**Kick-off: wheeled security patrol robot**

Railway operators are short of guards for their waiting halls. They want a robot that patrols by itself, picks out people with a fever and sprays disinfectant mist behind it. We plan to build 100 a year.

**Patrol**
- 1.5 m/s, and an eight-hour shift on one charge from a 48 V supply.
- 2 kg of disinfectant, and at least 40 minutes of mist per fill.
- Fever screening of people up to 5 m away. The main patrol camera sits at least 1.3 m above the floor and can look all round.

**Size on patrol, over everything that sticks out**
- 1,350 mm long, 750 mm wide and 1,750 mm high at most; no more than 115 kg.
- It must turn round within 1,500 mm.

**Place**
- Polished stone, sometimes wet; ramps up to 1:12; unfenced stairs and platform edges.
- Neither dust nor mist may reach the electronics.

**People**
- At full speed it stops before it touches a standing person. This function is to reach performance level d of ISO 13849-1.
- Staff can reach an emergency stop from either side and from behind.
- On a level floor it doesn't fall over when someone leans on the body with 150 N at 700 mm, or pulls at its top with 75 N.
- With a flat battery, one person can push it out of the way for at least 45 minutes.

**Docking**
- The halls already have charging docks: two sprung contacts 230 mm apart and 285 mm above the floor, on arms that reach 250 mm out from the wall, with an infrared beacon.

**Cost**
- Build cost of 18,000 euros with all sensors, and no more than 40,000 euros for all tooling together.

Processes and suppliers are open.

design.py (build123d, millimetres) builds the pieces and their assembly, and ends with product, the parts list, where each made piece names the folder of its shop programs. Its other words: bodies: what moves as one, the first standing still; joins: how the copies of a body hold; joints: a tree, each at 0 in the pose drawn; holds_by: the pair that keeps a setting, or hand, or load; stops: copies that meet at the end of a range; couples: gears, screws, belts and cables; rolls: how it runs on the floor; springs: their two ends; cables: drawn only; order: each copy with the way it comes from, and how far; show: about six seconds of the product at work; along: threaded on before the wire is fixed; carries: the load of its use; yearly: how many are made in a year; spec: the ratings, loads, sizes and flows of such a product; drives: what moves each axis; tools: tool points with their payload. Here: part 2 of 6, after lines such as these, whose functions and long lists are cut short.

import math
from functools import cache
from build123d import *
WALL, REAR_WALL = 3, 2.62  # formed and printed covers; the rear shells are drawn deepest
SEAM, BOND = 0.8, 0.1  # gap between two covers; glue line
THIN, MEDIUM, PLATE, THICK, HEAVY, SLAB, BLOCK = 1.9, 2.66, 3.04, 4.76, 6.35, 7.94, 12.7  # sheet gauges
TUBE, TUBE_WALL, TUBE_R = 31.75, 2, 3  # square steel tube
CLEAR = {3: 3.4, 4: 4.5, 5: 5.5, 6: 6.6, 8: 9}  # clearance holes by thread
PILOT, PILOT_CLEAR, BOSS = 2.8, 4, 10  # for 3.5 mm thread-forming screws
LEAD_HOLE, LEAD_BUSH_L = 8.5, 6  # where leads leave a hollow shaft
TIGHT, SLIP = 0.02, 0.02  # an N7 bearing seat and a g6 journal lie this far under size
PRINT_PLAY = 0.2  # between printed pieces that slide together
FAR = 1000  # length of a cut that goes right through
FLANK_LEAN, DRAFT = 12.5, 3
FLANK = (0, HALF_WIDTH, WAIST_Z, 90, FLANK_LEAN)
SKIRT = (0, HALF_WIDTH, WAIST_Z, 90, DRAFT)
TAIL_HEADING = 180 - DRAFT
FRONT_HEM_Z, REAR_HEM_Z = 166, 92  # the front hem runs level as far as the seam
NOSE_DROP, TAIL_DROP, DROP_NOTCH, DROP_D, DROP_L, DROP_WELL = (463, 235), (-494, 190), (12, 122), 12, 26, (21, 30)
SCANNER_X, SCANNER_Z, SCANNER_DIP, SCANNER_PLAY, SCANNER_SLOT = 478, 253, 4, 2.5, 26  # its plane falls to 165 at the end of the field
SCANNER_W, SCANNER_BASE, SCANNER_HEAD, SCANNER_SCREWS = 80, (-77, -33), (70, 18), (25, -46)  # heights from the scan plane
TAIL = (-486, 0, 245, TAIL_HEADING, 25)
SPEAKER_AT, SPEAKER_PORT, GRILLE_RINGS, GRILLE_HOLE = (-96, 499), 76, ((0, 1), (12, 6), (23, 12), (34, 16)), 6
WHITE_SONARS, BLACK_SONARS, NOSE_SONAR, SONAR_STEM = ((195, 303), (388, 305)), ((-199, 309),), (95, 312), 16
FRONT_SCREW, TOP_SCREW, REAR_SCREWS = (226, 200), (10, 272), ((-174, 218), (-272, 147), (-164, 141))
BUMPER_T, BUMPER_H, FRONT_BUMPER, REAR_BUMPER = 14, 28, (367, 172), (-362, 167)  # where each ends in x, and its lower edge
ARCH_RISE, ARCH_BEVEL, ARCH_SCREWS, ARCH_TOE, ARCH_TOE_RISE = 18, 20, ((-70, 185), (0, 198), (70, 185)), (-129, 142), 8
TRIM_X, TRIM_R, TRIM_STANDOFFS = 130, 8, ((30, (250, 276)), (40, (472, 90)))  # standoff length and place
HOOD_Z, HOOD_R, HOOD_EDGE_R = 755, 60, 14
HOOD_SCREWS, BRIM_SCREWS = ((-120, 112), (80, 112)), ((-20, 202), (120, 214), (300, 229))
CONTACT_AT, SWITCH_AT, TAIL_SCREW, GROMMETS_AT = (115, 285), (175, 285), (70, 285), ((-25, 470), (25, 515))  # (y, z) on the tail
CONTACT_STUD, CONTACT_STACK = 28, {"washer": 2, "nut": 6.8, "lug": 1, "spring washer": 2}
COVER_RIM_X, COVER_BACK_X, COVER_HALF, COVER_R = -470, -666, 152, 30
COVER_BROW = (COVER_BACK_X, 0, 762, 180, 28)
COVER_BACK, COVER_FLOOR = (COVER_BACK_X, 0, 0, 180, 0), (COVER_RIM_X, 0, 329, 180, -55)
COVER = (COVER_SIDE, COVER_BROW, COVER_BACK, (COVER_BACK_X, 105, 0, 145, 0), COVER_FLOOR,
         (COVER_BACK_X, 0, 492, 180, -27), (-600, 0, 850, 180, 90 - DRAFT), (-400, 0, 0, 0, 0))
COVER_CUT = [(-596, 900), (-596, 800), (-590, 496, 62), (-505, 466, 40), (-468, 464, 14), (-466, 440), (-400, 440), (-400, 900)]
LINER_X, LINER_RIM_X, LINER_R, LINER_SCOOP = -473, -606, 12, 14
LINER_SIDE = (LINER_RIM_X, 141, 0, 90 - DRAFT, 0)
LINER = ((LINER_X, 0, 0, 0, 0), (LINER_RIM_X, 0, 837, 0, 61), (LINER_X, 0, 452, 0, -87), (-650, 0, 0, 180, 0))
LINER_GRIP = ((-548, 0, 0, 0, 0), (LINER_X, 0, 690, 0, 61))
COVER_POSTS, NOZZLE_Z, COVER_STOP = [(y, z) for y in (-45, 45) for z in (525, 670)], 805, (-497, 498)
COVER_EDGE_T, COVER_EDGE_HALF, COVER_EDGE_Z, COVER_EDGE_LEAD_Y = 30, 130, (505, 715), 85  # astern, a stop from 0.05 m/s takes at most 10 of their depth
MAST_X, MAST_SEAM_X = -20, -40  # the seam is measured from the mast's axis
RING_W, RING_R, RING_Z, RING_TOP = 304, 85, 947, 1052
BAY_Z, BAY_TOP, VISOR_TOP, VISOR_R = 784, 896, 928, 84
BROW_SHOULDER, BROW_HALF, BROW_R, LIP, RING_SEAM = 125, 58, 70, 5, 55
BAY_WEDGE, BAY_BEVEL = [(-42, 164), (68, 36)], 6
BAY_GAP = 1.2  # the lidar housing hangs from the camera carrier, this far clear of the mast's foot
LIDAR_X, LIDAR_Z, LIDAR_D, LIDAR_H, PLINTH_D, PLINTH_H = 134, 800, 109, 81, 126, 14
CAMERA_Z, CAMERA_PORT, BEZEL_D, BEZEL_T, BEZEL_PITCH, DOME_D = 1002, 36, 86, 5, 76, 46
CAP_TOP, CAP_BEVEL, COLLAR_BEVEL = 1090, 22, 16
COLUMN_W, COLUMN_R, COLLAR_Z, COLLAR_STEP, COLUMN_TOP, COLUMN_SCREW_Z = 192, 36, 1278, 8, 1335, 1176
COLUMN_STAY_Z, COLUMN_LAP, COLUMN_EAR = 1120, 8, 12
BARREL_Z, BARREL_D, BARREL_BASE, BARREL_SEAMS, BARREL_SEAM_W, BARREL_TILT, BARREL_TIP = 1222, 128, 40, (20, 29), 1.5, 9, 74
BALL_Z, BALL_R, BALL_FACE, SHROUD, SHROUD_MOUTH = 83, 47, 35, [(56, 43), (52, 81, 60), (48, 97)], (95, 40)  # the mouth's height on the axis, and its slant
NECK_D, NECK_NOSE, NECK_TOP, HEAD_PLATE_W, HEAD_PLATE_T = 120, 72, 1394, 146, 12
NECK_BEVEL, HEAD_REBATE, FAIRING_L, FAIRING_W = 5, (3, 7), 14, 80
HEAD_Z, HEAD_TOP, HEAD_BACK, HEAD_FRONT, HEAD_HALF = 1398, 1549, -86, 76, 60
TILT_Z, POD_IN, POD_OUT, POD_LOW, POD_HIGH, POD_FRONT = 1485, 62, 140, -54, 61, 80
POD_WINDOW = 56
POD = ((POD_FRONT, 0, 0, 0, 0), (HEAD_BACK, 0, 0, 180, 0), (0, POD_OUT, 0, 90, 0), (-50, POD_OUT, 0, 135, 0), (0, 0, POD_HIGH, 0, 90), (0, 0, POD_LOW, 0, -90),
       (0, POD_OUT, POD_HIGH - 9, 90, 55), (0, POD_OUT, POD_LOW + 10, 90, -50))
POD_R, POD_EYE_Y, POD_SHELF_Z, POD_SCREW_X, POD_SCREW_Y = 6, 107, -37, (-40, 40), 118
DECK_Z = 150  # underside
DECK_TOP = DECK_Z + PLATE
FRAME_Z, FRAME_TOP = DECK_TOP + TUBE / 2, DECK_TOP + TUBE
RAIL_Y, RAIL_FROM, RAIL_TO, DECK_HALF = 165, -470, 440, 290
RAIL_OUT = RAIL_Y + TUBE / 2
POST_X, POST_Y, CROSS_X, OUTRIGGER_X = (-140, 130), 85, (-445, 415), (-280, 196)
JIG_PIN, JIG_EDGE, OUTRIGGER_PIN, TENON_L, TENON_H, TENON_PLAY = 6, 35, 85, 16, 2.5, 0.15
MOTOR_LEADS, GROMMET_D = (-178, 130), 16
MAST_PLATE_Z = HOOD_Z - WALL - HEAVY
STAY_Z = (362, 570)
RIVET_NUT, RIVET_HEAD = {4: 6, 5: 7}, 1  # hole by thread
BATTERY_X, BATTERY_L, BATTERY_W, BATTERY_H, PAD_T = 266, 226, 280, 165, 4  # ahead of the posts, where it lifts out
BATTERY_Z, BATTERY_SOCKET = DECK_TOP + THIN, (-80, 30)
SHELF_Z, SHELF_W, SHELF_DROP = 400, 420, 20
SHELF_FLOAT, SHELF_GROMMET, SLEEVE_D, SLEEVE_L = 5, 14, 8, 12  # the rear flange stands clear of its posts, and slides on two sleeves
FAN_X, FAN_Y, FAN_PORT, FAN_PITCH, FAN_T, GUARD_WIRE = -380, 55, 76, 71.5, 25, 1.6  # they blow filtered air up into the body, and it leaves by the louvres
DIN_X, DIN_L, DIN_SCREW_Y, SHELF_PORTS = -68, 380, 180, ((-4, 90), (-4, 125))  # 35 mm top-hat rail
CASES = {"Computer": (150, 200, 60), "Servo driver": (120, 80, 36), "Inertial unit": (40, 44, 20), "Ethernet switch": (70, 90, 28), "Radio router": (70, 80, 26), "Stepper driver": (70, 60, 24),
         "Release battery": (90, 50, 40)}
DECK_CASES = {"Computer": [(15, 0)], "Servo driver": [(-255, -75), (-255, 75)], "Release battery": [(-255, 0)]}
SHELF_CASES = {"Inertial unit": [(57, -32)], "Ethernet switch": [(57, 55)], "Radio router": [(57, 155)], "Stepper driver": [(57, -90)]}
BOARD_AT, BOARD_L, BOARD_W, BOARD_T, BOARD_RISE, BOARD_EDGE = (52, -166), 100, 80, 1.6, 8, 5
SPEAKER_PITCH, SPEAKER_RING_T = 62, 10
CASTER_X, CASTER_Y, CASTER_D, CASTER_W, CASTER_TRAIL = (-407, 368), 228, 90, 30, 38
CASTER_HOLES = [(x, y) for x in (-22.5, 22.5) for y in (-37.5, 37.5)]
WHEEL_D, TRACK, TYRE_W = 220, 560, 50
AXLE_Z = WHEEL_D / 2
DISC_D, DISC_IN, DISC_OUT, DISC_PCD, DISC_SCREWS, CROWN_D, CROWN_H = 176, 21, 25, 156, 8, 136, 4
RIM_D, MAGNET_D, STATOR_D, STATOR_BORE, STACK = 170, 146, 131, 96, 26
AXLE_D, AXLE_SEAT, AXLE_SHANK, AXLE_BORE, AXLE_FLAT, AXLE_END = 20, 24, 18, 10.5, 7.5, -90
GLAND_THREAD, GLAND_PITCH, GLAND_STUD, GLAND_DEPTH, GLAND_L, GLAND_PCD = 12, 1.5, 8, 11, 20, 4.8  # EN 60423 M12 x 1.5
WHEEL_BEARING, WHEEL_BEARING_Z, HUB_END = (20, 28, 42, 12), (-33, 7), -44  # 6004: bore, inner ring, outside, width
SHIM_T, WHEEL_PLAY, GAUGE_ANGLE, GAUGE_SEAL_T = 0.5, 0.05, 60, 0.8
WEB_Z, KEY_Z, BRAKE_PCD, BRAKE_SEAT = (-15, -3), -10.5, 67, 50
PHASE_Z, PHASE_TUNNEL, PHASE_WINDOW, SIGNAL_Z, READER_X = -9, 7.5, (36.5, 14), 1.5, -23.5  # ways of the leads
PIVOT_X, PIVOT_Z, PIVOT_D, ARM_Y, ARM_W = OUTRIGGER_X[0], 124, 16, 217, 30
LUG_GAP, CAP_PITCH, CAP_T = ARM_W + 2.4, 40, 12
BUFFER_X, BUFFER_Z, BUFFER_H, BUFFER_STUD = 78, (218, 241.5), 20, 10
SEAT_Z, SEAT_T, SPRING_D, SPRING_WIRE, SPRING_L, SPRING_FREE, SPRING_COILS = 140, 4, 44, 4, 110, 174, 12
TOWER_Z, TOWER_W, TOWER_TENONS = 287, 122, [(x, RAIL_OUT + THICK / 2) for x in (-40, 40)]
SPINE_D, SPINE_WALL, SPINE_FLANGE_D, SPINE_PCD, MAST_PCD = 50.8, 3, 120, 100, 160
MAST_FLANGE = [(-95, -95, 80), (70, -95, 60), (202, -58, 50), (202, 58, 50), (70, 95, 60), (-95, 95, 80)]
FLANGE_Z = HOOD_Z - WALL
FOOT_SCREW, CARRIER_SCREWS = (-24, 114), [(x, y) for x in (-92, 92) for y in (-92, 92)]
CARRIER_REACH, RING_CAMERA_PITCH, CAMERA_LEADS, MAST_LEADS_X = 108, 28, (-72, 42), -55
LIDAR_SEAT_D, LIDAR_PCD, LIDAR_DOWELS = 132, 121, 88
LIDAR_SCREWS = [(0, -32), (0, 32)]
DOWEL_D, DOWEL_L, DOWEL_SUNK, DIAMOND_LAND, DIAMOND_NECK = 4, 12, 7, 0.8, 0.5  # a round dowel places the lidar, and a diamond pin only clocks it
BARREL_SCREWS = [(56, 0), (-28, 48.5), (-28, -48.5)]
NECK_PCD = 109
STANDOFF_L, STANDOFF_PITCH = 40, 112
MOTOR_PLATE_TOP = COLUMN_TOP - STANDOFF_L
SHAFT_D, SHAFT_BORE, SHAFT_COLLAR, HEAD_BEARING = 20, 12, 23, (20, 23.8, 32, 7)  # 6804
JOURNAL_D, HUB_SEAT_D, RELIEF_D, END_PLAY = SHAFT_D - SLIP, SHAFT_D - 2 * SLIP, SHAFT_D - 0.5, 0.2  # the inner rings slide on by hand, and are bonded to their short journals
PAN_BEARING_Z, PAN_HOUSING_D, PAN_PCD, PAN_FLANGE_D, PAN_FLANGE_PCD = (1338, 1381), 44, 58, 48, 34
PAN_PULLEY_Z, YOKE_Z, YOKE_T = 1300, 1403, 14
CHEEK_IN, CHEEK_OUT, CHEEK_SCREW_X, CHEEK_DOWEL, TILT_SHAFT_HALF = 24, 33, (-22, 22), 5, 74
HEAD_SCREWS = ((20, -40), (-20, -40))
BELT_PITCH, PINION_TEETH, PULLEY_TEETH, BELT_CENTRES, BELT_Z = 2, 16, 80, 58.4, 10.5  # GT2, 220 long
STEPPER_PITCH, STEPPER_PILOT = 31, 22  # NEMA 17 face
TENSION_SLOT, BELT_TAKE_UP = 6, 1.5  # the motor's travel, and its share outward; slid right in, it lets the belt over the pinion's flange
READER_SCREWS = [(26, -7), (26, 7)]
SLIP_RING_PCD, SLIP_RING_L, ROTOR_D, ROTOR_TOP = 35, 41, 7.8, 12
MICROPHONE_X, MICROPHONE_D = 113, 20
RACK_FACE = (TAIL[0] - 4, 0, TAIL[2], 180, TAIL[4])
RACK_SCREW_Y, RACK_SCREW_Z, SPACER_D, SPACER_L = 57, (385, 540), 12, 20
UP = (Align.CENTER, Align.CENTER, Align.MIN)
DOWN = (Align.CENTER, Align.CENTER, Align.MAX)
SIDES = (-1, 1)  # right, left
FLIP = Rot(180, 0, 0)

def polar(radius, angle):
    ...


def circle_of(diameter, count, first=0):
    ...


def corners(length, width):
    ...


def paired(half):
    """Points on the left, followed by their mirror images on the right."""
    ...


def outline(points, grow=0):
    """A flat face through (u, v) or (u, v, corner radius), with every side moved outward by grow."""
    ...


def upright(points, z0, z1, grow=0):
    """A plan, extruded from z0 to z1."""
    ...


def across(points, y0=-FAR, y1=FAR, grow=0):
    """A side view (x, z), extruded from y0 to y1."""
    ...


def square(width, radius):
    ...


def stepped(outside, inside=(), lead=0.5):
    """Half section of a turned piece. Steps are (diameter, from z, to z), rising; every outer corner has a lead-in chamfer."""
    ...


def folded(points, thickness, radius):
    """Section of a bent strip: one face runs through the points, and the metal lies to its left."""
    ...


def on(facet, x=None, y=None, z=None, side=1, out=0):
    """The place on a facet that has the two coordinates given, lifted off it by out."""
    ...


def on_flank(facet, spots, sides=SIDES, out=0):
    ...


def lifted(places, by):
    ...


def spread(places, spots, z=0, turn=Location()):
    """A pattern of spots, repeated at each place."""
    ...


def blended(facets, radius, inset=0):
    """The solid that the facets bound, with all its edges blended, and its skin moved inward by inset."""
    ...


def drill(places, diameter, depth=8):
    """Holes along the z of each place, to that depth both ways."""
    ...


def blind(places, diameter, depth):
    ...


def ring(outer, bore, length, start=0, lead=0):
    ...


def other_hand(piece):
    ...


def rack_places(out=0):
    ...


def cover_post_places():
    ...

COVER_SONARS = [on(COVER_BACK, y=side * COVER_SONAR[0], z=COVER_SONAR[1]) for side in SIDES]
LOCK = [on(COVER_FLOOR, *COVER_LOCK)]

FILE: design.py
COVER_EDGE_LEADS = [on(COVER_BACK, y=side * COVER_EDGE_LEAD_Y, z=z + BUMPER_H / 2) for side, z in ((-1, COVER_EDGE_Z[0]), (1, COVER_EDGE_Z[0]), (1, COVER_EDGE_Z[1]))]


@cache
def make_cover_skin():
    with BuildPart() as skin:
        add(blended(COVER, COVER_R))
        add(blended(COVER, COVER_R, WALL), mode=Mode.SUBTRACT)
        split(bisect_by=Plane.YZ.offset(COVER_RIM_X), keep=Keep.BOTTOM)
        add(across(COVER_CUT), mode=Mode.SUBTRACT)
        drill([on(COVER_BROW, y=0, z=NOZZLE_Z)], 12.5)
        drill(COVER_SONARS, SONAR_STEM)
        drill(LOCK, 16.5)
        drill(COVER_EDGE_LEADS, 5.5)
    return skin.part


@cache
def make_cover_edge():
    """A pressure-sensitive edge, supplied bent to the cover's plan."""
    back, half, *_ = COVER[3]
    tip = on(COVER[3], y=COVER_EDGE_HALF, z=0).position
    with BuildPart() as edge:
        add(upright(folded([(tip.X, -tip.Y), (back, -half), (back, half), (tip.X, tip.Y)], COVER_EDGE_T, COVER_R), 0, BUMPER_H))
        fillet([e for f in edge.faces().filter_by(Plane.XY) for e in f.edges() if e.center().X < back - 5], 5)
    return edge.part


@cache
def liner_form(inset=0):
    """A narrow core with full-width back and foot: between them a grip is scooped out of each side."""
    x, y, *rest = LINER_SIDE
    with BuildPart() as liner:
        add(blended((*LINER, (x, y - LINER_SCOOP, *rest)), LINER_R, inset))
        for edge in LINER_GRIP:
            add(blended((*LINER, LINER_SIDE, edge), LINER_R, inset))
    return liner.part


@cache
def make_cover_liner():
    with BuildPart() as liner:
        add(liner_form())
        add(liner_form(WALL), mode=Mode.SUBTRACT)
        split(bisect_by=Plane.YZ.offset(LINER_RIM_X))
        drill(cover_post_places(), CLEAR[5])
        drill(on_flank(LINER_SIDE, [COVER_STOP], (-1,)), 16.5)
    return liner.part


# ---- Mast covers, printed and painted but for the window. They are drawn about the mast's axis.
def bay_form(inset):
    """The lidar housing as one solid: a rounded square with a pointed foot and visor, and the bay cut between them."""
    half = RING_W / 2
    brow = paired([(-half, half, RING_R), (BROW_SHOULDER, half, RING_R), (LIDAR_X + VISOR_R, BROW_HALF, BROW_R)])
    with BuildPart() as bay:
        add(upright(paired([(FAR, BAY_WEDGE[0][1]), *BAY_WEDGE]), BAY_Z - 2 * BAY_BEVEL, BAY_TOP + 2 * BAY_BEVEL, inset))
        for low, high, end in ((HOOD_Z, BAY_Z - inset, -1), (BAY_TOP + inset, VISOR_TOP, 0)):
            slab = upright(brow, low, high, -inset)
            add(slab.chamfer(BAY_BEVEL - 0.6 * inset, None, slab.faces().sort_by(Axis.Z)[end].edges()), mode=Mode.SUBTRACT)
    with BuildPart() as form:
        add(upright(brow, HOOD_Z - inset, VISOR_TOP - inset, -inset))
        chamfer(form.faces().sort_by(Axis.Z)[-1].edges(), 8 - 0.6 * inset)
        add(upright(square(RING_W, RING_R), BAY_TOP, RING_Z - inset, -inset))
        add(bay.part, mode=Mode.SUBTRACT)
    return form.part


def window_lip(z0, z1):
    """Locates the ring window from inside."""
    return upright(square(RING_W, RING_R), z0, z1, -WALL - 0.4) - upright(square(RING_W, RING_R), z0, z1, -2 * WALL - 0.4)


@cache
def bay_shell():
    with BuildPart() as shell:
        add(bay_form(0))
        add(bay_form(WALL), mode=Mode.SUBTRACT)
        add(window_lip(RING_Z, RING_Z + LIP))
        drill([Pos(0, 0, RING_Z)], SPINE_FLANGE_D + 4)
        drill([(*CAMERA_LEADS, RING_Z)], 18)
        with Locations(*[(x, y, RING_Z) for x, y in CARRIER_SCREWS]):
            Cylinder(BOSS / 2, 15, align=DOWN)
            Cylinder(PILOT / 2, 13, align=DOWN, mode=Mode.SUBTRACT)
    return shell.part


@cache
def make_mast_back():
    with BuildPart() as back:  # the seam of the column runs on down here
        add(bay_shell())
        split(bisect_by=Plane.YZ.offset(MAST_SEAM_X - SEAM / 2), keep=Keep.BOTTOM)
    return back.part


@cache
def make_lidar_housing():
    with BuildPart() as housing:
        add(bay_shell())
        split(bisect_by=Plane.YZ.offset(MAST_SEAM_X))
        split(bisect_by=Plane.XY.offset(BAY_Z + BAY_GAP))
        drill([Pos(BAY_WEDGE[1][0], 0, LIDAR_Z + 8) * Rot(0, 90, 0)], 14)
    return housing.part


@cache
def make_mast_foot():
    with BuildPart() as foot:
        add(bay_form(0).split(Plane.XY.offset(BAY_Z), Keep.BOTTOM))
        add(bay_form(WALL).split(Plane.XY.offset(BAY_Z - WALL), Keep.BOTTOM), mode=Mode.SUBTRACT)
        split(bisect_by=Plane.YZ.offset(MAST_SEAM_X))
        drill([Pos(LIDAR_X, 0, BAY_Z)], LIDAR_D + 2)
        add(upright(paired([(-FAR, 63), (63, 63, 60)]), BAY_Z - 5, BAY_Z), mode=Mode.SUBTRACT)
        with Locations(*[(x, y, HOOD_Z) for x, y in paired([FOOT_SCREW])]):
            Cylinder(6, BAY_Z - HOOD_Z, align=UP)
            Cylinder(CLEAR[4] / 2, BAY_Z - HOOD_Z, align=UP, mode=Mode.SUBTRACT)
    return foot.part


@cache
def make_lidar_plinth():
    with BuildPart() as plinth:
        Cylinder(PLINTH_D / 2, PLINTH_H, align=UP)
        chamfer(plinth.faces().sort_by(Axis.Z)[-1].edges(), WALL)
        Hole(LIDAR_D / 2 + 1)
    return plinth.part


BEZEL_SCREWS = circle_of(BEZEL_PITCH, 2, 90)


@cache
def make_ring_window():
    """One of two tinted halves, bent hot; they meet beside the front and rear cameras."""
    with BuildPart() as window:
        add(upright(folded([(RING_W / 2, RING_SEAM), (RING_W / 2, RING_W / 2), (-RING_W / 2, RING_W / 2), (-RING_W / 2, SEAM / 2 - RING_SEAM)], WALL, RING_R - WALL), RING_Z, RING_TOP))
        drill(camera_places(RING_W / 2), CAMERA_PORT)
        drill(spread(camera_places(RING_W / 2), BEZEL_SCREWS), CLEAR[3])
    return window.part


def camera_places(radius):
    return [Rot(0, 0, 90 * k) * Pos(radius, 0, CAMERA_Z) * Rot(0, 90, 0) for k in range(4)]


@cache
def make_lens_bezel():
    with BuildPart() as bezel:
        revolve(Plane.XZ * outline([(DOME_D / 2 + 0.3, 0), (BEZEL_D / 2, 0), (BEZEL_D / 2, 1.6), (BEZEL_D / 2 - 2, BEZEL_T), (BEZEL_D / 2 - 8, BEZEL_T), (DOME_D / 2 + 0.3, 1.6)]))
        drill(BEZEL_SCREWS, CLEAR[3])
    return bezel.part


def column_form(inset):
    """Cap of the camera ring, column and collar as one solid."""
    with BuildPart() as form:
        add(upright(square(RING_W, RING_R), RING_TOP + inset, CAP_TOP - inset, -inset))
        chamfer(form.faces().sort_by(Axis.Z)[-1].edges(), CAP_BEVEL - 0.6 * inset)
        add(upright(square(COLUMN_W, COLUMN_R), CAP_TOP - inset, COLLAR_Z + inset, -inset))
        collar = upright(square(COLUMN_W, COLUMN_R), COLLAR_Z + inset, COLUMN_TOP - SEAM / 2 - inset, COLLAR_STEP - inset)
        add(collar.chamfer(COLLAR_STEP - 1 - 0.6 * inset, None, collar.faces().sort_by(Axis.Z)[0].edges()))
        chamfer(form.faces().sort_by(Axis.Z)[-1].edges(), COLLAR_BEVEL - 0.6 * inset)
    return form.part


def column_screw_places():
    """Both sides and the back, on the bracket; front and back, on the stay."""
    return [Rot(0, 0, turn) * Pos(COLUMN_W / 2, 0, z) * Rot(0, 90, 0) for z, turns in ((COLUMN_SCREW_Z, (90, 270, 180)), (COLUMN_STAY_Z, (0, 180))) for turn in turns]


@cache
def column_shell():
    with BuildPart() as shell:
        add(column_form(0))
        add(column_form(WALL), mode=Mode.SUBTRACT)
        add(upright(square(RING_W, RING_R), RING_TOP - 1, RING_TOP + WALL + 1, -2 * WALL - 0.4), mode=Mode.SUBTRACT)
        add(upright(square(HEAD_PLATE_W - 14, 12), COLUMN_TOP - 10, COLUMN_TOP), mode=Mode.SUBTRACT)
        drill(column_screw_places(), CLEAR[4])
    return shell.part


BARREL = Pos(COLUMN_W / 2, 0, BARREL_Z) * Rot(0, 90, 0)
TURRET = Pos(0, 0, BALL_Z) * Rot(0, -BARREL_TILT, 0)  # in the barrel


@cache
def make_column_front():
    with BuildPart() as front:
        add(column_shell())
        split(bisect_by=Plane.YZ.offset(MAST_SEAM_X))
        add(BARREL * ring(BARREL_D + 2 * WALL, 0, 20, -WALL) & column_form(0))
        with Locations(BARREL):
            Cylinder(BARREL_D / 2 + 0.4, 20, align=UP, mode=Mode.SUBTRACT)
        drill([BARREL], 40)
        drill([Pos(MICROPHONE_X, 0, CAP_TOP)], MICROPHONE_D)
        drill(spread([BARREL], BARREL_SCREWS), CLEAR[4])
    return front.part


def column_tongue():
    """Runs inside the whole seam, from a root on the back half; an ear on each side reaches under the side screw."""
    seam, low, high, ear = MAST_SEAM_X - SEAM, RING_TOP + 8, COLUMN_TOP - 10, COLUMN_EAR
    root, tip = seam - COLUMN_LAP, MAST_SEAM_X + COLUMN_LAP
    shape = [(root, low), (tip, low), (tip, COLUMN_SCREW_Z - 4 * ear), (ear, COLUMN_SCREW_Z - ear / 2, 5), (ear, COLUMN_SCREW_Z + ear, 5), (tip, COLUMN_SCREW_Z + 2 * ear), (tip, high), (root, high)]
    with BuildPart() as tongue:
        add(across(shape) & column_form(WALL + PRINT_PLAY))
        add(across([(root, low), (seam, low), (seam, high), (root, high)]) & column_form(0))
        add(column_form(2 * WALL + PRINT_PLAY), mode=Mode.SUBTRACT)
        drill(column_screw_places()[:2], CLEAR[4])
    return tongue.part


@cache
def make_column_back():
    edge, top = -HEAD_PLATE_W / 2 - SEAM, COLUMN_TOP + HEAD_PLATE_T
    with BuildPart() as back:
        add(column_shell())
        split(bisect_by=Plane.YZ.offset(MAST_SEAM_X - SEAM), keep=Keep.BOTTOM)
        add(column_tongue())
        add(across([(edge - FAIRING_L, COLUMN_TOP - 1), (edge, COLUMN_TOP - 1), (edge, top), (edge - FAIRING_L / 2, top, 6)], -FAIRING_W / 2, FAIRING_W / 2))
    return back.part


NECK_SCREWS = circle_of(NECK_PCD, 3, 60)


def neck_form(inset):
    foot = COLUMN_TOP + HEAD_PLATE_T
    with BuildPart() as form:
        with Locations((0, 0, foot)):
            Cylinder(NECK_D / 2 - inset, NECK_TOP - foot - inset, align=UP)
        chamfer(form.faces().sort_by(Axis.Z)[-1].edges(), NECK_BEVEL - 0.6 * inset)
        add(upright(paired([(0, 28, 12), (NECK_NOSE, 28, 12)]), foot, NECK_TOP - 9 - inset, -inset))  # the pods swing over this nose
    return form.part


@cache
def make_neck():
    with BuildPart() as neck:
        add(neck_form(0))
        add(neck_form(WALL), mode=Mode.SUBTRACT)
        drill([Pos(0, 0, NECK_TOP)], PAN_FLANGE_D + 2)
        with BuildSketch(Plane.XY.offset(COLUMN_TOP + HEAD_PLATE_T)):
            for x, y in NECK_SCREWS:
                SlotCenterPoint((x * NECK_D / NECK_PCD, y * NECK_D / NECK_PCD), (x, y), BOSS)
        extrude(amount=NECK_TOP - COLUMN_TOP - HEAD_PLATE_T - 1)
        with Locations(*[(x, y, COLUMN_TOP + HEAD_PLATE_T) for x, y in NECK_SCREWS]):
            Cylinder(PILOT / 2, 13, align=UP, mode=Mode.SUBTRACT)
        add(neck_form(0), mode=Mode.INTERSECT)
    return neck.part


@cache
def make_left_head_shell():
    plan = paired([(HEAD_BACK, HEAD_HALF, 14), (HEAD_FRONT, HEAD_HALF, 14)])
    with BuildPart() as shell:
        for inset, mode in ((0, Mode.ADD), (WALL, Mode.SUBTRACT)):
            block = upright(plan, HEAD_Z + inset, HEAD_TOP - inset, -inset)
            add(block.fillet(9 - inset, block.edges().filter_by(Plane.XY)), mode=mode)
        split(bisect_by=Plane.ZX.offset(SEAM / 4))
        drill([Pos(0, HEAD_HALF, TILT_Z) * Rot(90, 0, 0)], SHAFT_D + 2)
        drill([Pos(0, 0, HEAD_Z)], PAN_FLANGE_D + 12)
        with Locations(*[Pos(x, HEAD_HALF, TILT_Z + z) * Rot(-90, 0, 0) for x, z in HEAD_SCREWS]):
            Cylinder(6.5, HEAD_HALF - CHEEK_OUT, align=DOWN)
            CounterBoreHole(CLEAR[4] / 2, 4.2, HEAD_HALF - CHEEK_OUT - 4, HEAD_HALF)
    return shell.part


@cache
def make_right_head_shell():
    return other_hand(make_left_head_shell())


@cache
def make_left_pod_cover():
    """Drawn about the tilt axis."""
    with BuildPart() as cover:
        add(blended(POD, POD_R))
        add(blended(POD, POD_R, WALL), mode=Mode.SUBTRACT)
        split(bisect_by=Plane.ZX.offset(POD_IN))
        with Locations(Pos(POD_FRONT, POD_EYE_Y, 0) * Rot(0, 90, 0)):
            CounterBoreHole(POD_WINDOW / 2 - 5, POD_WINDOW / 2 + 1, 1.5, 2 * WALL)
        with Locations(*[(x, POD_SCREW_Y, POD_LOW) for x in POD_SCREW_X]):
            Cylinder(BOSS / 2, POD_SHELF_Z - POD_LOW, align=UP)
            Cylinder(CLEAR[3] / 2, POD_SHELF_Z - POD_LOW, align=UP, mode=Mode.SUBTRACT)
    return cover.part


@cache
def make_right_pod_cover():
    return other_hand(make_left_pod_cover())


# ---- Welded frame
def square_tube(length, mitre=0, hole_at=None, pins=()):
    """Stands on z = 0. A mitre lengthens its +x side; the hole, in the +x wall, takes a rivet nut. The welding jig's pins come through the deck into the -x wall."""
    with BuildPart() as tube:
        with BuildSketch():
            RectangleRounded(TUBE, TUBE, TUBE_R)
            RectangleRounded(TUBE - 2 * TUBE_WALL, TUBE - 2 * TUBE_WALL, TUBE_R - TUBE_WALL, mode=Mode.SUBTRACT)
        extrude(amount=length + TUBE)
        split(bisect_by=Plane(Pos(0, 0, length) * Rot(0, -mitre, 0)), keep=Keep.BOTTOM)
        if hole_at:
            drill([Pos(TUBE / 2, 0, hole_at) * Rot(0, 90, 0)], RIVET_NUT[5], 4)
        for z in pins:
            drill([Pos(-TUBE / 2, 0, z) * Rot(0, 90, 0)], JIG_PIN, 4)
    return tube.part


def tenons(places, thickness):
    with Locations(*places):
        Box(TENON_L, thickness, TENON_H, align=DOWN)


def mortises(places, thickness):
    with Locations(*places):
        Box(TENON_L + 2 * TENON_PLAY, thickness + 2 * TENON_PLAY, FAR, mode=Mode.SUBTRACT)


CROSS_L = 2 * RAIL_Y - TUBE
RAIL_PINS, CROSS_PINS, OUTRIGGER_PINS = (JIG_EDGE, RAIL_TO - RAIL_FROM - JIG_EDGE), (JIG_EDGE, CROSS_L - JIG_EDGE), (JIG_EDGE, OUTRIGGER_PIN)
LUG_Y = (ARM_Y - (LUG_GAP + BLOCK) / 2, ARM_Y + (LUG_GAP + HEAVY) / 2)
OUTRIGGER_L = [on(SKIRT, x=0, z=FRAME_Z).position.Y - (wall + THICK) / math.cos(math.radians(DRAFT)) - RAIL_OUT for wall in (REAR_WALL, WALL)]
STAY_L = [POST_X[0] - TUBE / 2 - on(RACK_FACE, y=0, z=z).position.X - (SPACER_L + THICK) / math.cos(math.radians(TAIL[4])) for z in STAY_Z]


@cache
def make_rail():
    return square_tube(RAIL_TO - RAIL_FROM, hole_at=BATTERY_X - RAIL_FROM, pins=RAIL_PINS)


@cache
def make_cross_tube():
    return square_tube(CROSS_L, pins=CROSS_PINS)


@cache
def make_rear_outrigger():
    return square_tube(OUTRIGGER_L[0], -DRAFT, pins=OUTRIGGER_PINS)


@cache
def make_front_outrigger():
    return square_tube(OUTRIGGER_L[1], -DRAFT, pins=OUTRIGGER_PINS)


@cache
def make_post():
    return square_tube(MAST_PLATE_Z - FRAME_TOP, hole_at=SHELF_Z - SHELF_DROP - FRAME_TOP)


@cache
def make_lower_stay():
    return square_tube(STAY_L[0], -TAIL[4])


@cache
def make_upper_stay():
    return square_tube(STAY_L[1], -TAIL[4])


def case_holes(name):
    length, width, _ = CASES[name]
    return [(side * (length / 2 + 7), side * (width / 2 - 8)) for side in SIDES] if length < 100 else corners(length + 14, width - 16)


def case_screws(cases, z):
    return [Pos(x + u, y + v, z) for name, spots in cases.items() for x, y in spots for u, v in case_holes(name)]


CASTERS = [Pos(x, side * CASTER_Y, DECK_Z) for x in CASTER_X for side in SIDES]
FANS = [Pos(FAN_X, side * FAN_Y, DECK_TOP) for side in SIDES]
BOARD_HOLES = corners(BOARD_L - 2 * BOARD_EDGE, BOARD_W - 2 * BOARD_EDGE)


@cache
def make_deck():
    well = [(-170, DECK_HALF, 6), (-170, RAIL_OUT + 11, 10), (BUFFER_X - 12, RAIL_OUT + 11, 4), (BUFFER_X - 12, 246, 4), (125, 246, 6), (125, DECK_HALF, 6)]
    with BuildPart() as deck:
        with BuildSketch():
            add(outline(paired([(-505, 215, 20), (-460, DECK_HALF, 10), *well, (440, DECK_HALF, 10), (495, 200, 20)])))
            with Locations((BATTERY_X, 0)):
                RectangleRounded(170, 220, 15, mode=Mode.SUBTRACT)
        extrude(amount=PLATE)
        drill(spread(CASTERS, CASTER_HOLES, -DECK_Z), CLEAR[8])
        drill(case_screws(DECK_CASES, 0), RIVET_NUT[4])
        drill(paired([spot for _, spot in TRIM_STANDOFFS]), CLEAR[4])
        drill(paired([(RAIL_FROM + along, RAIL_Y) for along in RAIL_PINS]), JIG_PIN)
        drill([(x, along - CROSS_L / 2) for x in CROSS_X + POST_X for along in CROSS_PINS], JIG_PIN)
        drill(paired([(x, RAIL_OUT + along) for x in OUTRIGGER_X for along in OUTRIGGER_PINS]), JIG_PIN)
        for y, thickness in zip(LUG_Y, (BLOCK, HEAVY)):
            mortises(paired([(PIVOT_X, y)]), thickness)
        mortises(spread(both(BUFFER_X / 2), TOWER_TENONS) + spread(TAIL_BRACKETS, [TAIL_TENON]), THICK)
        drill(paired([MOTOR_LEADS]), GROMMET_D)
        drill(paired([TAIL_DROP]), DROP_D + 0.5)
        drill(lifted(FANS, -DECK_TOP), FAN_PORT)
        drill(spread(FANS, corners(FAN_PITCH, FAN_PITCH), -DECK_TOP), CLEAR[4])
    return deck.part


@cache
def make_caster_pad():
    with BuildPart() as pad:
        with BuildSketch():
            RectangleRounded(66, 2 * (CASTER_Y - RAIL_OUT), 4)
            RectangleRounded(26, 50, 10, mode=Mode.SUBTRACT)
        extrude(amount=SLAB)
        drill(CASTER_HOLES, 8)
    return pad.part


@cache
def make_mast_plate():
    with BuildPart() as plate:
        with BuildSketch():
            add(outline(paired([(POST_X[0] - 19, 122, 22), (POST_X[1] + 45, 122, 30)])))
            with Locations((MAST_X, 0)):
                Circle(25, mode=Mode.SUBTRACT)
            with Locations((MAST_X + LIDAR_X, 0)):
                RectangleRounded(98, 110, 8, mode=Mode.SUBTRACT)
        extrude(amount=HEAVY)
        drill(spread([Pos(MAST_X, 0)], circle_of(MAST_PCD, 6, 30)), 6)
        drill([(MAST_X + MAST_LEADS_X, 0)], 26)
        drill(paired([*HOOD_SCREWS, (MAST_X + FOOT_SCREW[0], FOOT_SCREW[1])]), 4)
    return plate.part


TAIL_PLATE = on(RACK_FACE, y=0, z=sum(STAY_Z) / 2 + 10, out=-SPACER_L - THICK)


@cache
def make_tail_plate():
    with BuildPart() as plate:
        with BuildSketch():
            RectangleRounded(2 * POST_Y + TUBE + 12, 280, 8)
            with Locations((0, -14)):
                RectangleRounded(2 * POST_Y, 136, 15, mode=Mode.SUBTRACT)
        extrude(amount=THICK)
        drill([TAIL_PLATE.inverse() * place for place in rack_places(-SPACER_L)], 5)
    return plate.part


def shell_tab(shape, screws):
    with BuildPart() as tab:
        add(upright(shape, -THICK / 2, THICK / 2))
        drill([(x, z / math.cos(math.radians(DRAFT))) for x, z in screws], 4)
    return tab.part


@cache
def make_front_tab():
    return shell_tab([(174, FRONT_HEM_Z + 2, 3), (240, FRONT_HEM_Z + 2, 3), (240, 214, 8), (174, 214, 8)], [FRONT_SCREW])


@cache
def make_rear_tab():
    rear, toe = PIVOT_X - 22, ARCH_TOE[0] + 10
    return shell_tab([(rear, 139, 6), (-255, 139, 20), (-235, 129, 20), (toe, 129, 8), (toe, 156, 8), (-152, 166, 8), (-152, 229, 8), (-195, 229, 8), (rear, 190, 6)], [*REAR_SCREWS, ARCH_TOE])


def pivot_lug(hole, thickness):
    """Hangs under the deck, below the rear outrigger."""
    rise = DECK_Z - PIVOT_Z
    with BuildPart() as lug:
        add(upright([(-17, -18, 17), (17, -18, 17), (24, rise), (-24, rise)], -thickness / 2, thickness / 2))
        tenons([Pos(0, rise) * Rot(90, 0, 0)], thickness)
        Hole(hole / 2)
    return lug.part


@cache
def make_inner_lug():
    return pivot_lug(12, BLOCK)  # tapped M12


@cache
def make_outer_lug():
    return pivot_lug(PIVOT_D, HEAVY)


def bent_strip(points, thickness, width):
    """A strip bent to a section in (y, z), with its width along x."""
    with BuildPart() as strip:
        extrude(Plane.YZ * outline(folded(points, thickness, thickness * (1.3 if thickness > 3 else 1))), width / 2, both=True)
    return strip.part


@cache
def make_spring_tower():
    with BuildPart() as tower:
        add(bent_strip([(RAIL_OUT + THICK, DECK_TOP), (RAIL_OUT + THICK, TOWER_Z), (ARM_Y + 30, TOWER_Z)], THICK, TOWER_W))
        tenons([(x, y, DECK_TOP) for x, y in TOWER_TENONS], THICK)
        drill([(side * BUFFER_X / 2, ARM_Y, TOWER_Z) for side in SIDES], 10)  # one takes the adjuster, so that it serves either side
    return tower.part


@cache
def make_shell_bracket():
    top = TOWER_Z + 2 * THICK
    wall = [(on(FLANK, x=0, z=z).position.Y - WALL / math.cos(math.radians(FLANK_LEAN)), z) for z in (TOP_SCREW[1] - 12, top)]
    with BuildPart() as bracket:
        add(bent_strip([*wall, (ARM_Y + 14, top)], THICK, 20))
        drill([on(FLANK, x=0, z=TOP_SCREW[1])], 4)
    return bracket.part


TWO_SKINS = WALL + BOND + REAR_WALL
TAIL_SEATS = [on(TAIL, y=TAIL_SCREW[0], z=TAIL_SCREW[1], side=side, out=-TWO_SKINS).position for side in SIDES]
TAIL_BRACKETS = [Pos(seat.X, seat.Y) * Rot(0, 0, side * TAIL_HEADING - 90) for seat, side in zip(TAIL_SEATS, SIDES)]
TAIL_KNEE = polar(24, TAIL[4])  # below and behind the screw
TAIL_TENON = (0, TAIL_KNEE[1] - THICK / 2)


@cache
def make_tail_bracket():
    """Backs a rear shell beside its charging contact."""
    z, (rise, lean) = TAIL_SEATS[0].Z, polar(1, TAIL[4])
    with BuildPart() as bracket:
        add(bent_strip([(TAIL_KNEE[1], DECK_TOP), (TAIL_KNEE[1], z - TAIL_KNEE[0]), (-10 * lean, z + 10 * rise)], THICK, 24))
        tenons([(*TAIL_TENON, DECK_TOP)], THICK)
        drill([Pos(0, 0, z) * Rot(TAIL[4] - 90, 0, 0)], 4)
    return bracket.part

SCAN = Pos(SCANNER_X, 0, SCANNER_Z) * Rot(0, SCANNER_DIP, 0)
SCANNER_HOLES = [Pos(-SCANNER_W / 2, side * SCANNER_SCREWS[0], SCANNER_SCREWS[1]) * Rot(0, -90, 0) for side in SIDES]


@cache
def make_scanner_bracket():
    """Stands on the front cross tube, so that the scanner keeps its aim when the shell comes off."""
    top = (SCAN * Pos(-SCANNER_W / 2, 0, SCANNER_BASE[1])).position
    knee = top.X - (top.Z - FRAME_TOP) * math.tan(math.radians(SCANNER_DIP))
    with BuildPart() as bracket:
        add(across(folded([(CROSS_X[1] - 8, FRAME_TOP), (knee, FRAME_TOP), (top.X, top.Z)], PLATE, 4), -SCANNER_W / 2, SCANNER_W / 2))
        drill([SCAN * hole for hole in SCANNER_HOLES], CLEAR[5])
    return bracket.part


@cache
def make_battery_tray():
    half = BATTERY_L / 2 + 2 * THIN
    return bent_strip([(-half, 45), (-half, 0), (half, 0), (half, 45)], THIN, BATTERY_W - 30)


@cache
def make_battery_strap():
    half, foot, top = BATTERY_W / 2 + 1, FRAME_TOP + RIVET_HEAD, BATTERY_Z + BATTERY_H + 0.7 * PAD_T
    with BuildPart() as strap:
        add(bent_strip([(-RAIL_Y - 12, foot), (-half, foot), (-half, top), (half, top), (half, foot), (RAIL_Y + 12, foot)], THIN, 40))
        drill([(0, side * RAIL_Y, foot) for side in SIDES], CLEAR[5])
    return strap.part


@cache
def make_battery_pad():
    with BuildPart() as pad:
        with BuildSketch():
            RectangleRounded(36, BATTERY_W - 26, 3)
        extrude(amount=PAD_T)
    return pad.part


SHELF_ENDS = (POST_X[0] + TUBE / 2 + RIVET_HEAD, POST_X[1] - TUBE / 2 - RIVET_HEAD)  # the faces of the rivet nuts
SHELF_SCREWS = [Pos(x, side * POST_Y, SHELF_Z - SHELF_DROP) * Rot(0, turn, 0) for x, turn in zip(SHELF_ENDS, (90, -90)) for side in SIDES]


@cache
def make_shelf():
    rear, front = SHELF_ENDS[0] + SHELF_FLOAT, SHELF_ENDS[1]
    with BuildPart() as shelf:
        add(across(folded([(front, SHELF_Z - 34), (front, SHELF_Z), (rear, SHELF_Z), (rear, SHELF_Z - 34)], PLATE, 4), -SHELF_W / 2, SHELF_W / 2))
        drill(lifted(SHELF_SCREWS[:2], SHELF_FLOAT), SHELF_GROMMET)
        drill(SHELF_SCREWS[2:], CLEAR[6])
        drill(case_screws(SHELF_CASES, SHELF_Z), RIVET_NUT[4])
        drill([(DIN_X, side * DIN_SCREW_Y, SHELF_Z) for side in SIDES], CLEAR[4])
        drill(spread([Pos(*BOARD_AT, SHELF_Z)], BOARD_HOLES), 3)
        drill([(x, y, SHELF_Z) for x, y in SHELF_PORTS], GROMMET_D)
    return shelf.part


@cache
def make_output_board():
    with BuildPart() as board:
        with BuildSketch():
            Rectangle(BOARD_L, BOARD_W)
        extrude(amount=BOARD_T)
        drill(BOARD_HOLES, 3.2)
    return board.part


@cache
def make_speaker_ring():
    with BuildPart() as mount:
        add(upright(square(84, 10), 0, SPEAKER_RING_T))
        Hole(SPEAKER_PORT / 2 - 2)
        drill(corners(SPEAKER_PITCH, SPEAKER_PITCH), PILOT, SPEAKER_RING_T)
    return mount.part


@cache
def make_charging_contact():
    with BuildPart() as contact:
        revolve(stepped([(8, -CONTACT_STUD, -3), (6, -3, 0), (30, 0, 6)]))  # M8 stud, relief, head
    return contact.part


# ---- Suspension and hub motors
@cache
def make_suspension_arm():
    """Drawn in side view, with y as the height above the floor."""
    face, (low, high) = AXLE_Z - AXLE_FLAT + 0.5, BUFFER_Z
    with BuildPart() as arm:
        with BuildSketch():
            add(outline([(32, face, 6), (55, 128, 20), (58, low, 8), (BUFFER_X + 12, low, 2), (BUFFER_X + 12, high, 2), (38, high, 18), (34, SEAT_Z, 8),
                         (PIVOT_X - 16, SEAT_Z, 15), (PIVOT_X - 16, PIVOT_Z - 16, 15), (-60, PIVOT_Z - 16, 40), (-34, face, 12)]))
            with Locations((0, AXLE_Z - 10)):
                SlotCenterToCenter(20, AXLE_SHANK + 0.04, rotation=90, mode=Mode.SUBTRACT)
        extrude(amount=ARM_W / 2, both=True)
        with Locations((PIVOT_X, PIVOT_Z)):
            Hole(PIVOT_D / 2 + 1)  # H7 for the bushes
        chamfer([e for e in arm.edges().filter_by(GeomType.CIRCLE) if e.is_closed], 0.5)
        blind([Pos(side * CAP_PITCH / 2, face, 0) * Rot(90, 0, 0) for side in SIDES], 8, 20)
        blind([Pos(0, SEAT_Z, 0) * Rot(-90, 0, 0)], 6, 14)
        drill([Pos(BUFFER_X, (low + high) / 2, 0) * Rot(90, 0, 0)], 6, high - low)
    return arm.part


@cache
def make_axle_cap():
    with BuildPart() as cap:
        with BuildSketch():
            RectangleRounded(CAP_PITCH + 20, ARM_W, 4)
        extrude(amount=CAP_T)
        with GridLocations(CAP_PITCH, 0, 2, 1):
            Hole(CLEAR[8] / 2)
    return cap.part


@cache
def make_spring_seat():
    with BuildPart() as seat:
        revolve(stepped([(SPRING_D + 2, 0, SEAT_T), (SPRING_D - 2 * SPRING_WIRE - 2, SEAT_T, SEAT_T + 6)], [(7.2, 0, SEAT_T + 6)]))
    return seat.part


@cache
def make_spring():
    return ring(SPRING_D, SPRING_D - 2 * SPRING_WIRE, SPRING_L)


@cache
def make_hub():
    inner, (_, _, seat, width) = WHEEL_BEARING_Z[0], WHEEL_BEARING
    with BuildPart() as hub:
        revolve(stepped([(52, HUB_END, -DISC_OUT), (DISC_D, -DISC_OUT, -DISC_IN), (RIM_D, -DISC_IN, DISC_IN)],
                        [(35, HUB_END, HUB_END + 7), (31, HUB_END + 7, inner - 2), (37, inner - 2, inner), (seat - TIGHT, inner, inner + width),
                         (MAGNET_D - 4, inner + width, -STACK / 2 - 1), (MAGNET_D, -STACK / 2 - 1, DISC_IN)]))
        blind([(x, y, DISC_IN) for x, y in circle_of(DISC_PCD, DISC_SCREWS, 22.5)], 4, 10)
    return hub.part


ARMATURE_SCREWS, ARMATURE_RIVETS, GAUGE_HOLE = circle_of(BRAKE_PCD, 3, 30), circle_of(BRAKE_PCD, 3, 90), circle_of(BRAKE_PCD, 1, GAUGE_ANGLE)


@cache
def make_wheel_disc():
    outer, (_, _, seat, width) = WHEEL_BEARING_Z[1], WHEEL_BEARING
    with BuildPart() as disc:
        revolve(stepped([(BRAKE_SEAT, outer, outer + width), (MAGNET_D - 0.06, outer + width, DISC_IN), (DISC_D, DISC_IN, DISC_OUT)],
                        [(seat - TIGHT, outer, outer + width), (36, outer + width, DISC_IN), (0, DISC_IN, DISC_OUT)]))
        with Locations((0, 0, DISC_OUT)):
            Cone(CROWN_D / 2, CROWN_D / 2 - 1.5 * CROWN_H, CROWN_H, align=UP)
        revolve(stepped([(22, DISC_OUT, DISC_OUT + CROWN_H + 1.5)]))
        drill([(x, y, DISC_OUT) for x, y in circle_of(DISC_PCD, DISC_SCREWS, 22.5)], CLEAR[4])
        blind(spread([Location()], ARMATURE_SCREWS, outer + width, FLIP), 3, 7.5)
        drill([(x, y, DISC_OUT) for x, y in GAUGE_HOLE], 4)
        with Locations(*[(x, y, outer + width) for x, y in ARMATURE_RIVETS]):  # drilled to clear the rivets' heads
            add(turned((0, 0), (3.5, 0), (3.5, 2), (0, 4.1)), mode=Mode.SUBTRACT)
    return disc.part


FLAT_Z, FLAT_L, KEY_L, KEY_W, KEY_FLOOR = ARM_Y - TRACK / 2, ARM_W + 0.4, 14, 6, 8.5
PHASE_WAY, SIGNAL_WAY = Pos(0, 0, PHASE_Z) * Rot(-90, 0, 0), Pos(0, 0, SIGNAL_Z) * Rot(0, -90, 0)
SHIM_Z = (WHEEL_BEARING_Z[0] + WHEEL_BEARING[3] + WHEEL_PLAY, WHEEL_BEARING_Z[1] - SHIM_T)
*PHASE_LANES, READER_LANE, BRAKE_LANE = circle_of(GLAND_PCD, 5, 18)
PHASE_LEAD, SIGNAL_LEAD = 2.2, 2


@cache
def make_axle():
    """The bearings' inner rings stand still and slide on by hand; the shank with the flat passes clear through them and the seal."""
    inner, end = [z + WHEEL_BEARING[3] for z in WHEEL_BEARING_Z]
    shoulder, outer, journal, thread = SHIM_Z[0] + SHIM_T, SHIM_Z[1], AXLE_D - SLIP, AXLE_END + GLAND_DEPTH
    with BuildPart() as axle:
        revolve(stepped([(AXLE_SHANK, AXLE_END, HUB_END - 2), (journal, HUB_END - 2, shoulder), (26.5, shoulder, inner + 3), (AXLE_SEAT + 0.05, inner + 3, outer), (journal, outer, end)],
                        [(GLAND_THREAD, AXLE_END, thread), (AXLE_BORE, thread, end)], 0.4))
        with Locations((0, -AXLE_FLAT - 5, FLAT_Z)):
            Box(AXLE_D, 10, FLAT_L, mode=Mode.SUBTRACT)
        with BuildSketch(Plane((0, -KEY_FLOOR, KEY_Z), (0, 0, 1), (0, -1, 0))):
            SlotOverall(KEY_L, KEY_W)
        extrude(amount=KEY_W, mode=Mode.SUBTRACT)
        blind(lifted([PHASE_WAY, SIGNAL_WAY], AXLE_SEAT), LEAD_HOLE, AXLE_SEAT)
    return axle.part


@cache
def make_stator_carrier():
    """The phase leads run inside its web, clear of the turning hub, and come out of a window beside the windings."""
    back, front = WEB_Z
    with BuildPart() as carrier:
        revolve(stepped([(38, back - 3, back), (STATOR_BORE + 4, back, -STACK / 2), (STATOR_BORE - 0.05, -STACK / 2, STACK / 2)],
                        [(AXLE_SEAT, back - 3, front), (STATOR_BORE - 8, front, STACK / 2)]))
        with Locations((0, -AXLE_SEAT / 2, KEY_Z)):
            Box(KEY_W, 5.6, 2 * KEY_L, mode=Mode.SUBTRACT)
        drill([(x, y, front) for x, y in circle_of(BRAKE_PCD, 3, 30)], CLEAR[4], 14)
        drill([(READER_X, 0, front)], 7, 14)
        drill([(0, PHASE_WINDOW[0], front)], PHASE_WINDOW[1], 14)
        blind(lifted([PHASE_WAY], STATOR_BORE), PHASE_TUNNEL, STATOR_BORE)
    return carrier.part


# ---- Spine
SPINE_HOLE = SPINE_D + 0.4
UPPER_SPINE_Z = RING_Z + THIN


@cache
def make_mast_flange():
    with BuildPart() as flange:
        add(upright(MAST_FLANGE, 0, SLAB))
        Hole(SPINE_HOLE / 2)
        drill(circle_of(MAST_PCD, 6, 30), CLEAR[6])
        drill(spread([Pos(LIDAR_X, 0)], LIDAR_SCREWS), 12)  # the lidar is unscrewed through these
        drill([(MAST_LEADS_X, 0)], 26)
        drill(spread([Pos(LIDAR_X, 0)], circle_of(LIDAR_PCD, 4, 45)), 4)
    return flange.part


@cache
def make_lower_spine():
    return ring(SPINE_D, SPINE_D - 2 * SPINE_WALL, RING_Z - FLANGE_Z - 2)


@cache
def make_upper_spine():
    return ring(SPINE_D, SPINE_D - 2 * SPINE_WALL, MOTOR_PLATE_TOP - THICK - UPPER_SPINE_Z - 1)


@cache
def make_spine_flange():
    """Two of them, turned 45 degrees to each other, are screwed together."""
    with BuildPart() as flange:
        Cylinder(SPINE_FLANGE_D / 2, SLAB, align=UP)
        Hole(SPINE_HOLE / 2)
        drill(circle_of(SPINE_PCD, 4), CLEAR[5])
        drill(circle_of(SPINE_PCD, 4, 45), 5)
    return flange.part


RING_CAMERA_SCREWS = [(0, side * RING_CAMERA_PITCH / 2) for side in SIDES]


@cache
def make_camera_carrier():
    top = CAMERA_Z + 20
    with BuildPart() as carrier:
        add(upright(square(2 * CARRIER_REACH - 14, 9), RING_Z, RING_Z + THIN))
        for turn in (0, 90):
            add(bent_strip([(-CARRIER_REACH, top), (-CARRIER_REACH, RING_Z), (CARRIER_REACH, RING_Z), (CARRIER_REACH, top)], THIN, 42), rotation=(0, 0, turn))
        drill([(0, 0, RING_Z)], SPINE_D - 2 * SPINE_WALL)
        drill([(x, y, RING_Z) for x, y in circle_of(SPINE_PCD, 4, 45)], CLEAR[5])
        drill([(x, y, RING_Z) for x, y in CARRIER_SCREWS], PILOT_CLEAR)
        drill([(*CAMERA_LEADS, RING_Z)], 18)
        drill(spread(camera_places(CARRIER_REACH), RING_CAMERA_SCREWS), CLEAR[3])
        drill(camera_places(CARRIER_REACH), 14)
    return carrier.part


@cache
def make_lidar_seat():
    foot = FLANGE_Z + SLAB - LIDAR_Z
    with BuildPart() as seat:
        revolve(stepped([(LIDAR_SEAT_D, foot, foot + 5), (LIDAR_D, foot + 5, 0)], [(LIDAR_D - 8, foot, -8), (25, -8, 0)]))
        drill(circle_of(LIDAR_DOWELS, 2), DOWEL_D, 9)
        drill(LIDAR_SCREWS, CLEAR[5], 9)
        drill([(x, y, foot) for x, y in circle_of(LIDAR_PCD, 4, 45)], CLEAR[4])
    return seat.part


def spine_bracket(z, arms):
    """A collar on the spine with bent arms, each given by its turn and by the thickness of cover that is screwed to it."""
    low, top = z - 22, z + 10
    with BuildPart() as bracket:
        with Locations((0, 0, low)):
            Cylinder(SPINE_D / 2 + 11, THICK, align=UP)
        for turn, cover in arms:
            add(bent_strip([(0, low), (COLUMN_W / 2 - cover, low), (COLUMN_W / 2 - cover, top)], THICK, 22), rotation=(0, 0, turn))
        drill([(0, 0, low)], SPINE_HOLE)
        drill(column_screw_places(), 4, 12)
    return bracket.part


@cache
def make_column_bracket():
    return spine_bracket(COLUMN_SCREW_Z, ((0, 2 * WALL + PRINT_PLAY), (90, WALL), (180, 2 * WALL + PRINT_PLAY)))


@cache
def make_column_stay():
    """Its front arm takes the fever camera's moment off the ring window."""
    return spine_bracket(COLUMN_STAY_Z, ((90, WALL), (270, WALL)))


def stepper_slots():
    """NEMA 17 face with slots, by which the belt is tightened."""
    with BuildSketch() as slots:
        with Locations((TENSION_SLOT / 2 - BELT_TAKE_UP - BELT_CENTRES, 0)):
            SlotCenterToCenter(TENSION_SLOT, STEPPER_PILOT + 0.3)
            with GridLocations(STEPPER_PITCH, STEPPER_PITCH, 2, 2):
                SlotCenterToCenter(TENSION_SLOT, 3.5)
    return slots.sketch


@cache
def make_pan_motor_plate():
    with BuildPart() as plate:
        add(upright(paired([(-84, 28, 6), (-63, 63, 6), (63, 63, 6)]), 0, THICK))
        extrude(stepper_slots(), THICK, mode=Mode.SUBTRACT)
        Hole(11.2)
        drill(corners(STANDOFF_PITCH, STANDOFF_PITCH), CLEAR[4])
        drill(circle_of(SLIP_RING_PCD, 3), 3)
    return plate.part


# ---- Pan and tilt head
@cache
def make_head_plate():
    with BuildPart() as plate:
        add(upright(square(HEAD_PLATE_W, 24), HEAD_REBATE[1], HEAD_PLATE_T))
        add(upright(square(HEAD_PLATE_W, 24), 0, HEAD_REBATE[1], -HEAD_REBATE[0]))
        Hole(PAN_HOUSING_D / 2)
        chamfer(plate.faces().sort_by(Axis.Z)[-1].inner_wires()[0].edges(), 0.5)
        for spots, diameter in ((corners(STANDOFF_PITCH, STANDOFF_PITCH), CLEAR[4]), (circle_of(PAN_PCD, 4, 45), 4), (NECK_SCREWS, CLEAR[4]), (READER_SCREWS, 3)):
            drill(spots, diameter, HEAD_PLATE_T)
    return plate.part


@cache
def make_pan_housing():
    """Drawn from the underside of its flange."""
    (_, _, seat, width), (lower, upper) = HEAD_BEARING, [z - COLUMN_TOP - HEAD_PLATE_T for z in PAN_BEARING_Z]
    with BuildPart() as housing:
        revolve(stepped([(PAN_HOUSING_D - 0.05, lower - 2, 0), (70, 0, 6), (PAN_HOUSING_D, 6, upper + width)],
                        [(seat - TIGHT, lower - 2, lower + width), (seat - 4, lower + width, upper), (seat - TIGHT, upper, upper + width)]))
        drill(circle_of(PAN_PCD, 4, 45), CLEAR[4])
    return housing.part


@cache
def make_pan_shaft():
    """Drawn from the top of its flange."""
    width, (end, lower, upper) = HEAD_BEARING[3], [z - YOKE_Z for z in (PAN_PULLEY_Z, *PAN_BEARING_Z)]
    clip, shoulder = lower - END_PLAY, upper + width
    with BuildPart() as shaft:
        revolve(stepped([(HUB_SEAT_D, end, clip), (JOURNAL_D, clip, lower + width), (RELIEF_D, lower + width, upper), (JOURNAL_D, upper, shoulder),
                         (SHAFT_COLLAR, shoulder, shoulder + 4), (PAN_FLANGE_D, shoulder + 4, 0), (HUB_SEAT_D, 0, 3)], [(SHAFT_BORE, end, 3)]))
        add(ring(SHAFT_D + 1, SHAFT_D - 1, 1.3, clip - 1.3), mode=Mode.SUBTRACT)  # DIN 471 groove
        drill(circle_of(PAN_FLANGE_PCD, 4, 45), 4, 12)
    return shaft.part


@cache
def make_tilt_base():
    with BuildPart() as base:
        with BuildSketch():
            RectangleRounded(60, 2 * CHEEK_IN, 2)
        extrude(amount=YOKE_T)
        Hole(SHAFT_D / 2)
        chamfer([e for e in base.edges().filter_by(GeomType.CIRCLE) if e.is_closed], 0.5)
        drill(circle_of(PAN_FLANGE_PCD, 4, 45), CLEAR[4], YOKE_T)
        flanks = [Pos(0, side * CHEEK_IN, YOKE_T / 2) * Rot(-90 * side, 0, 0) for side in SIDES]
        blind(spread(flanks, [(x, 0) for x in CHEEK_SCREW_X]), 4, 10)
        blind(flanks, CHEEK_DOWEL, 8)
    return base.part


def cheek_blank(inner_face):
    """A side of the tilt yoke about the tilt axis, with its bearing seat open to the inner face."""
    thick, foot, (_, _, seat, width) = CHEEK_OUT - CHEEK_IN, YOKE_Z - TILT_Z, HEAD_BEARING
    with BuildPart() as cheek:
        arm = [(-80, 24, 3), (-80, -24, 3), (-30, -24, 14)] if inner_face else [(-30, 24, 14)]
        add(upright([(-30, foot, 2), (34, foot, 2), (34, 24, 12), *arm], 0, thick))
        Hole(seat / 2 - 2)
        drill([(0, 0, inner_face * thick)], seat - TIGHT, width)
        chamfer(cheek.faces().sort_by(Axis.Z)[-inner_face].inner_wires()[0].edges(), 0.5)
        drill([(x, foot + YOKE_T / 2) for x in CHEEK_SCREW_X], CLEAR[4], thick)
        drill([(0, foot + YOKE_T / 2)], CHEEK_DOWEL + 0.03, thick)
        drill(HEAD_SCREWS, 4, thick)
    return cheek.part
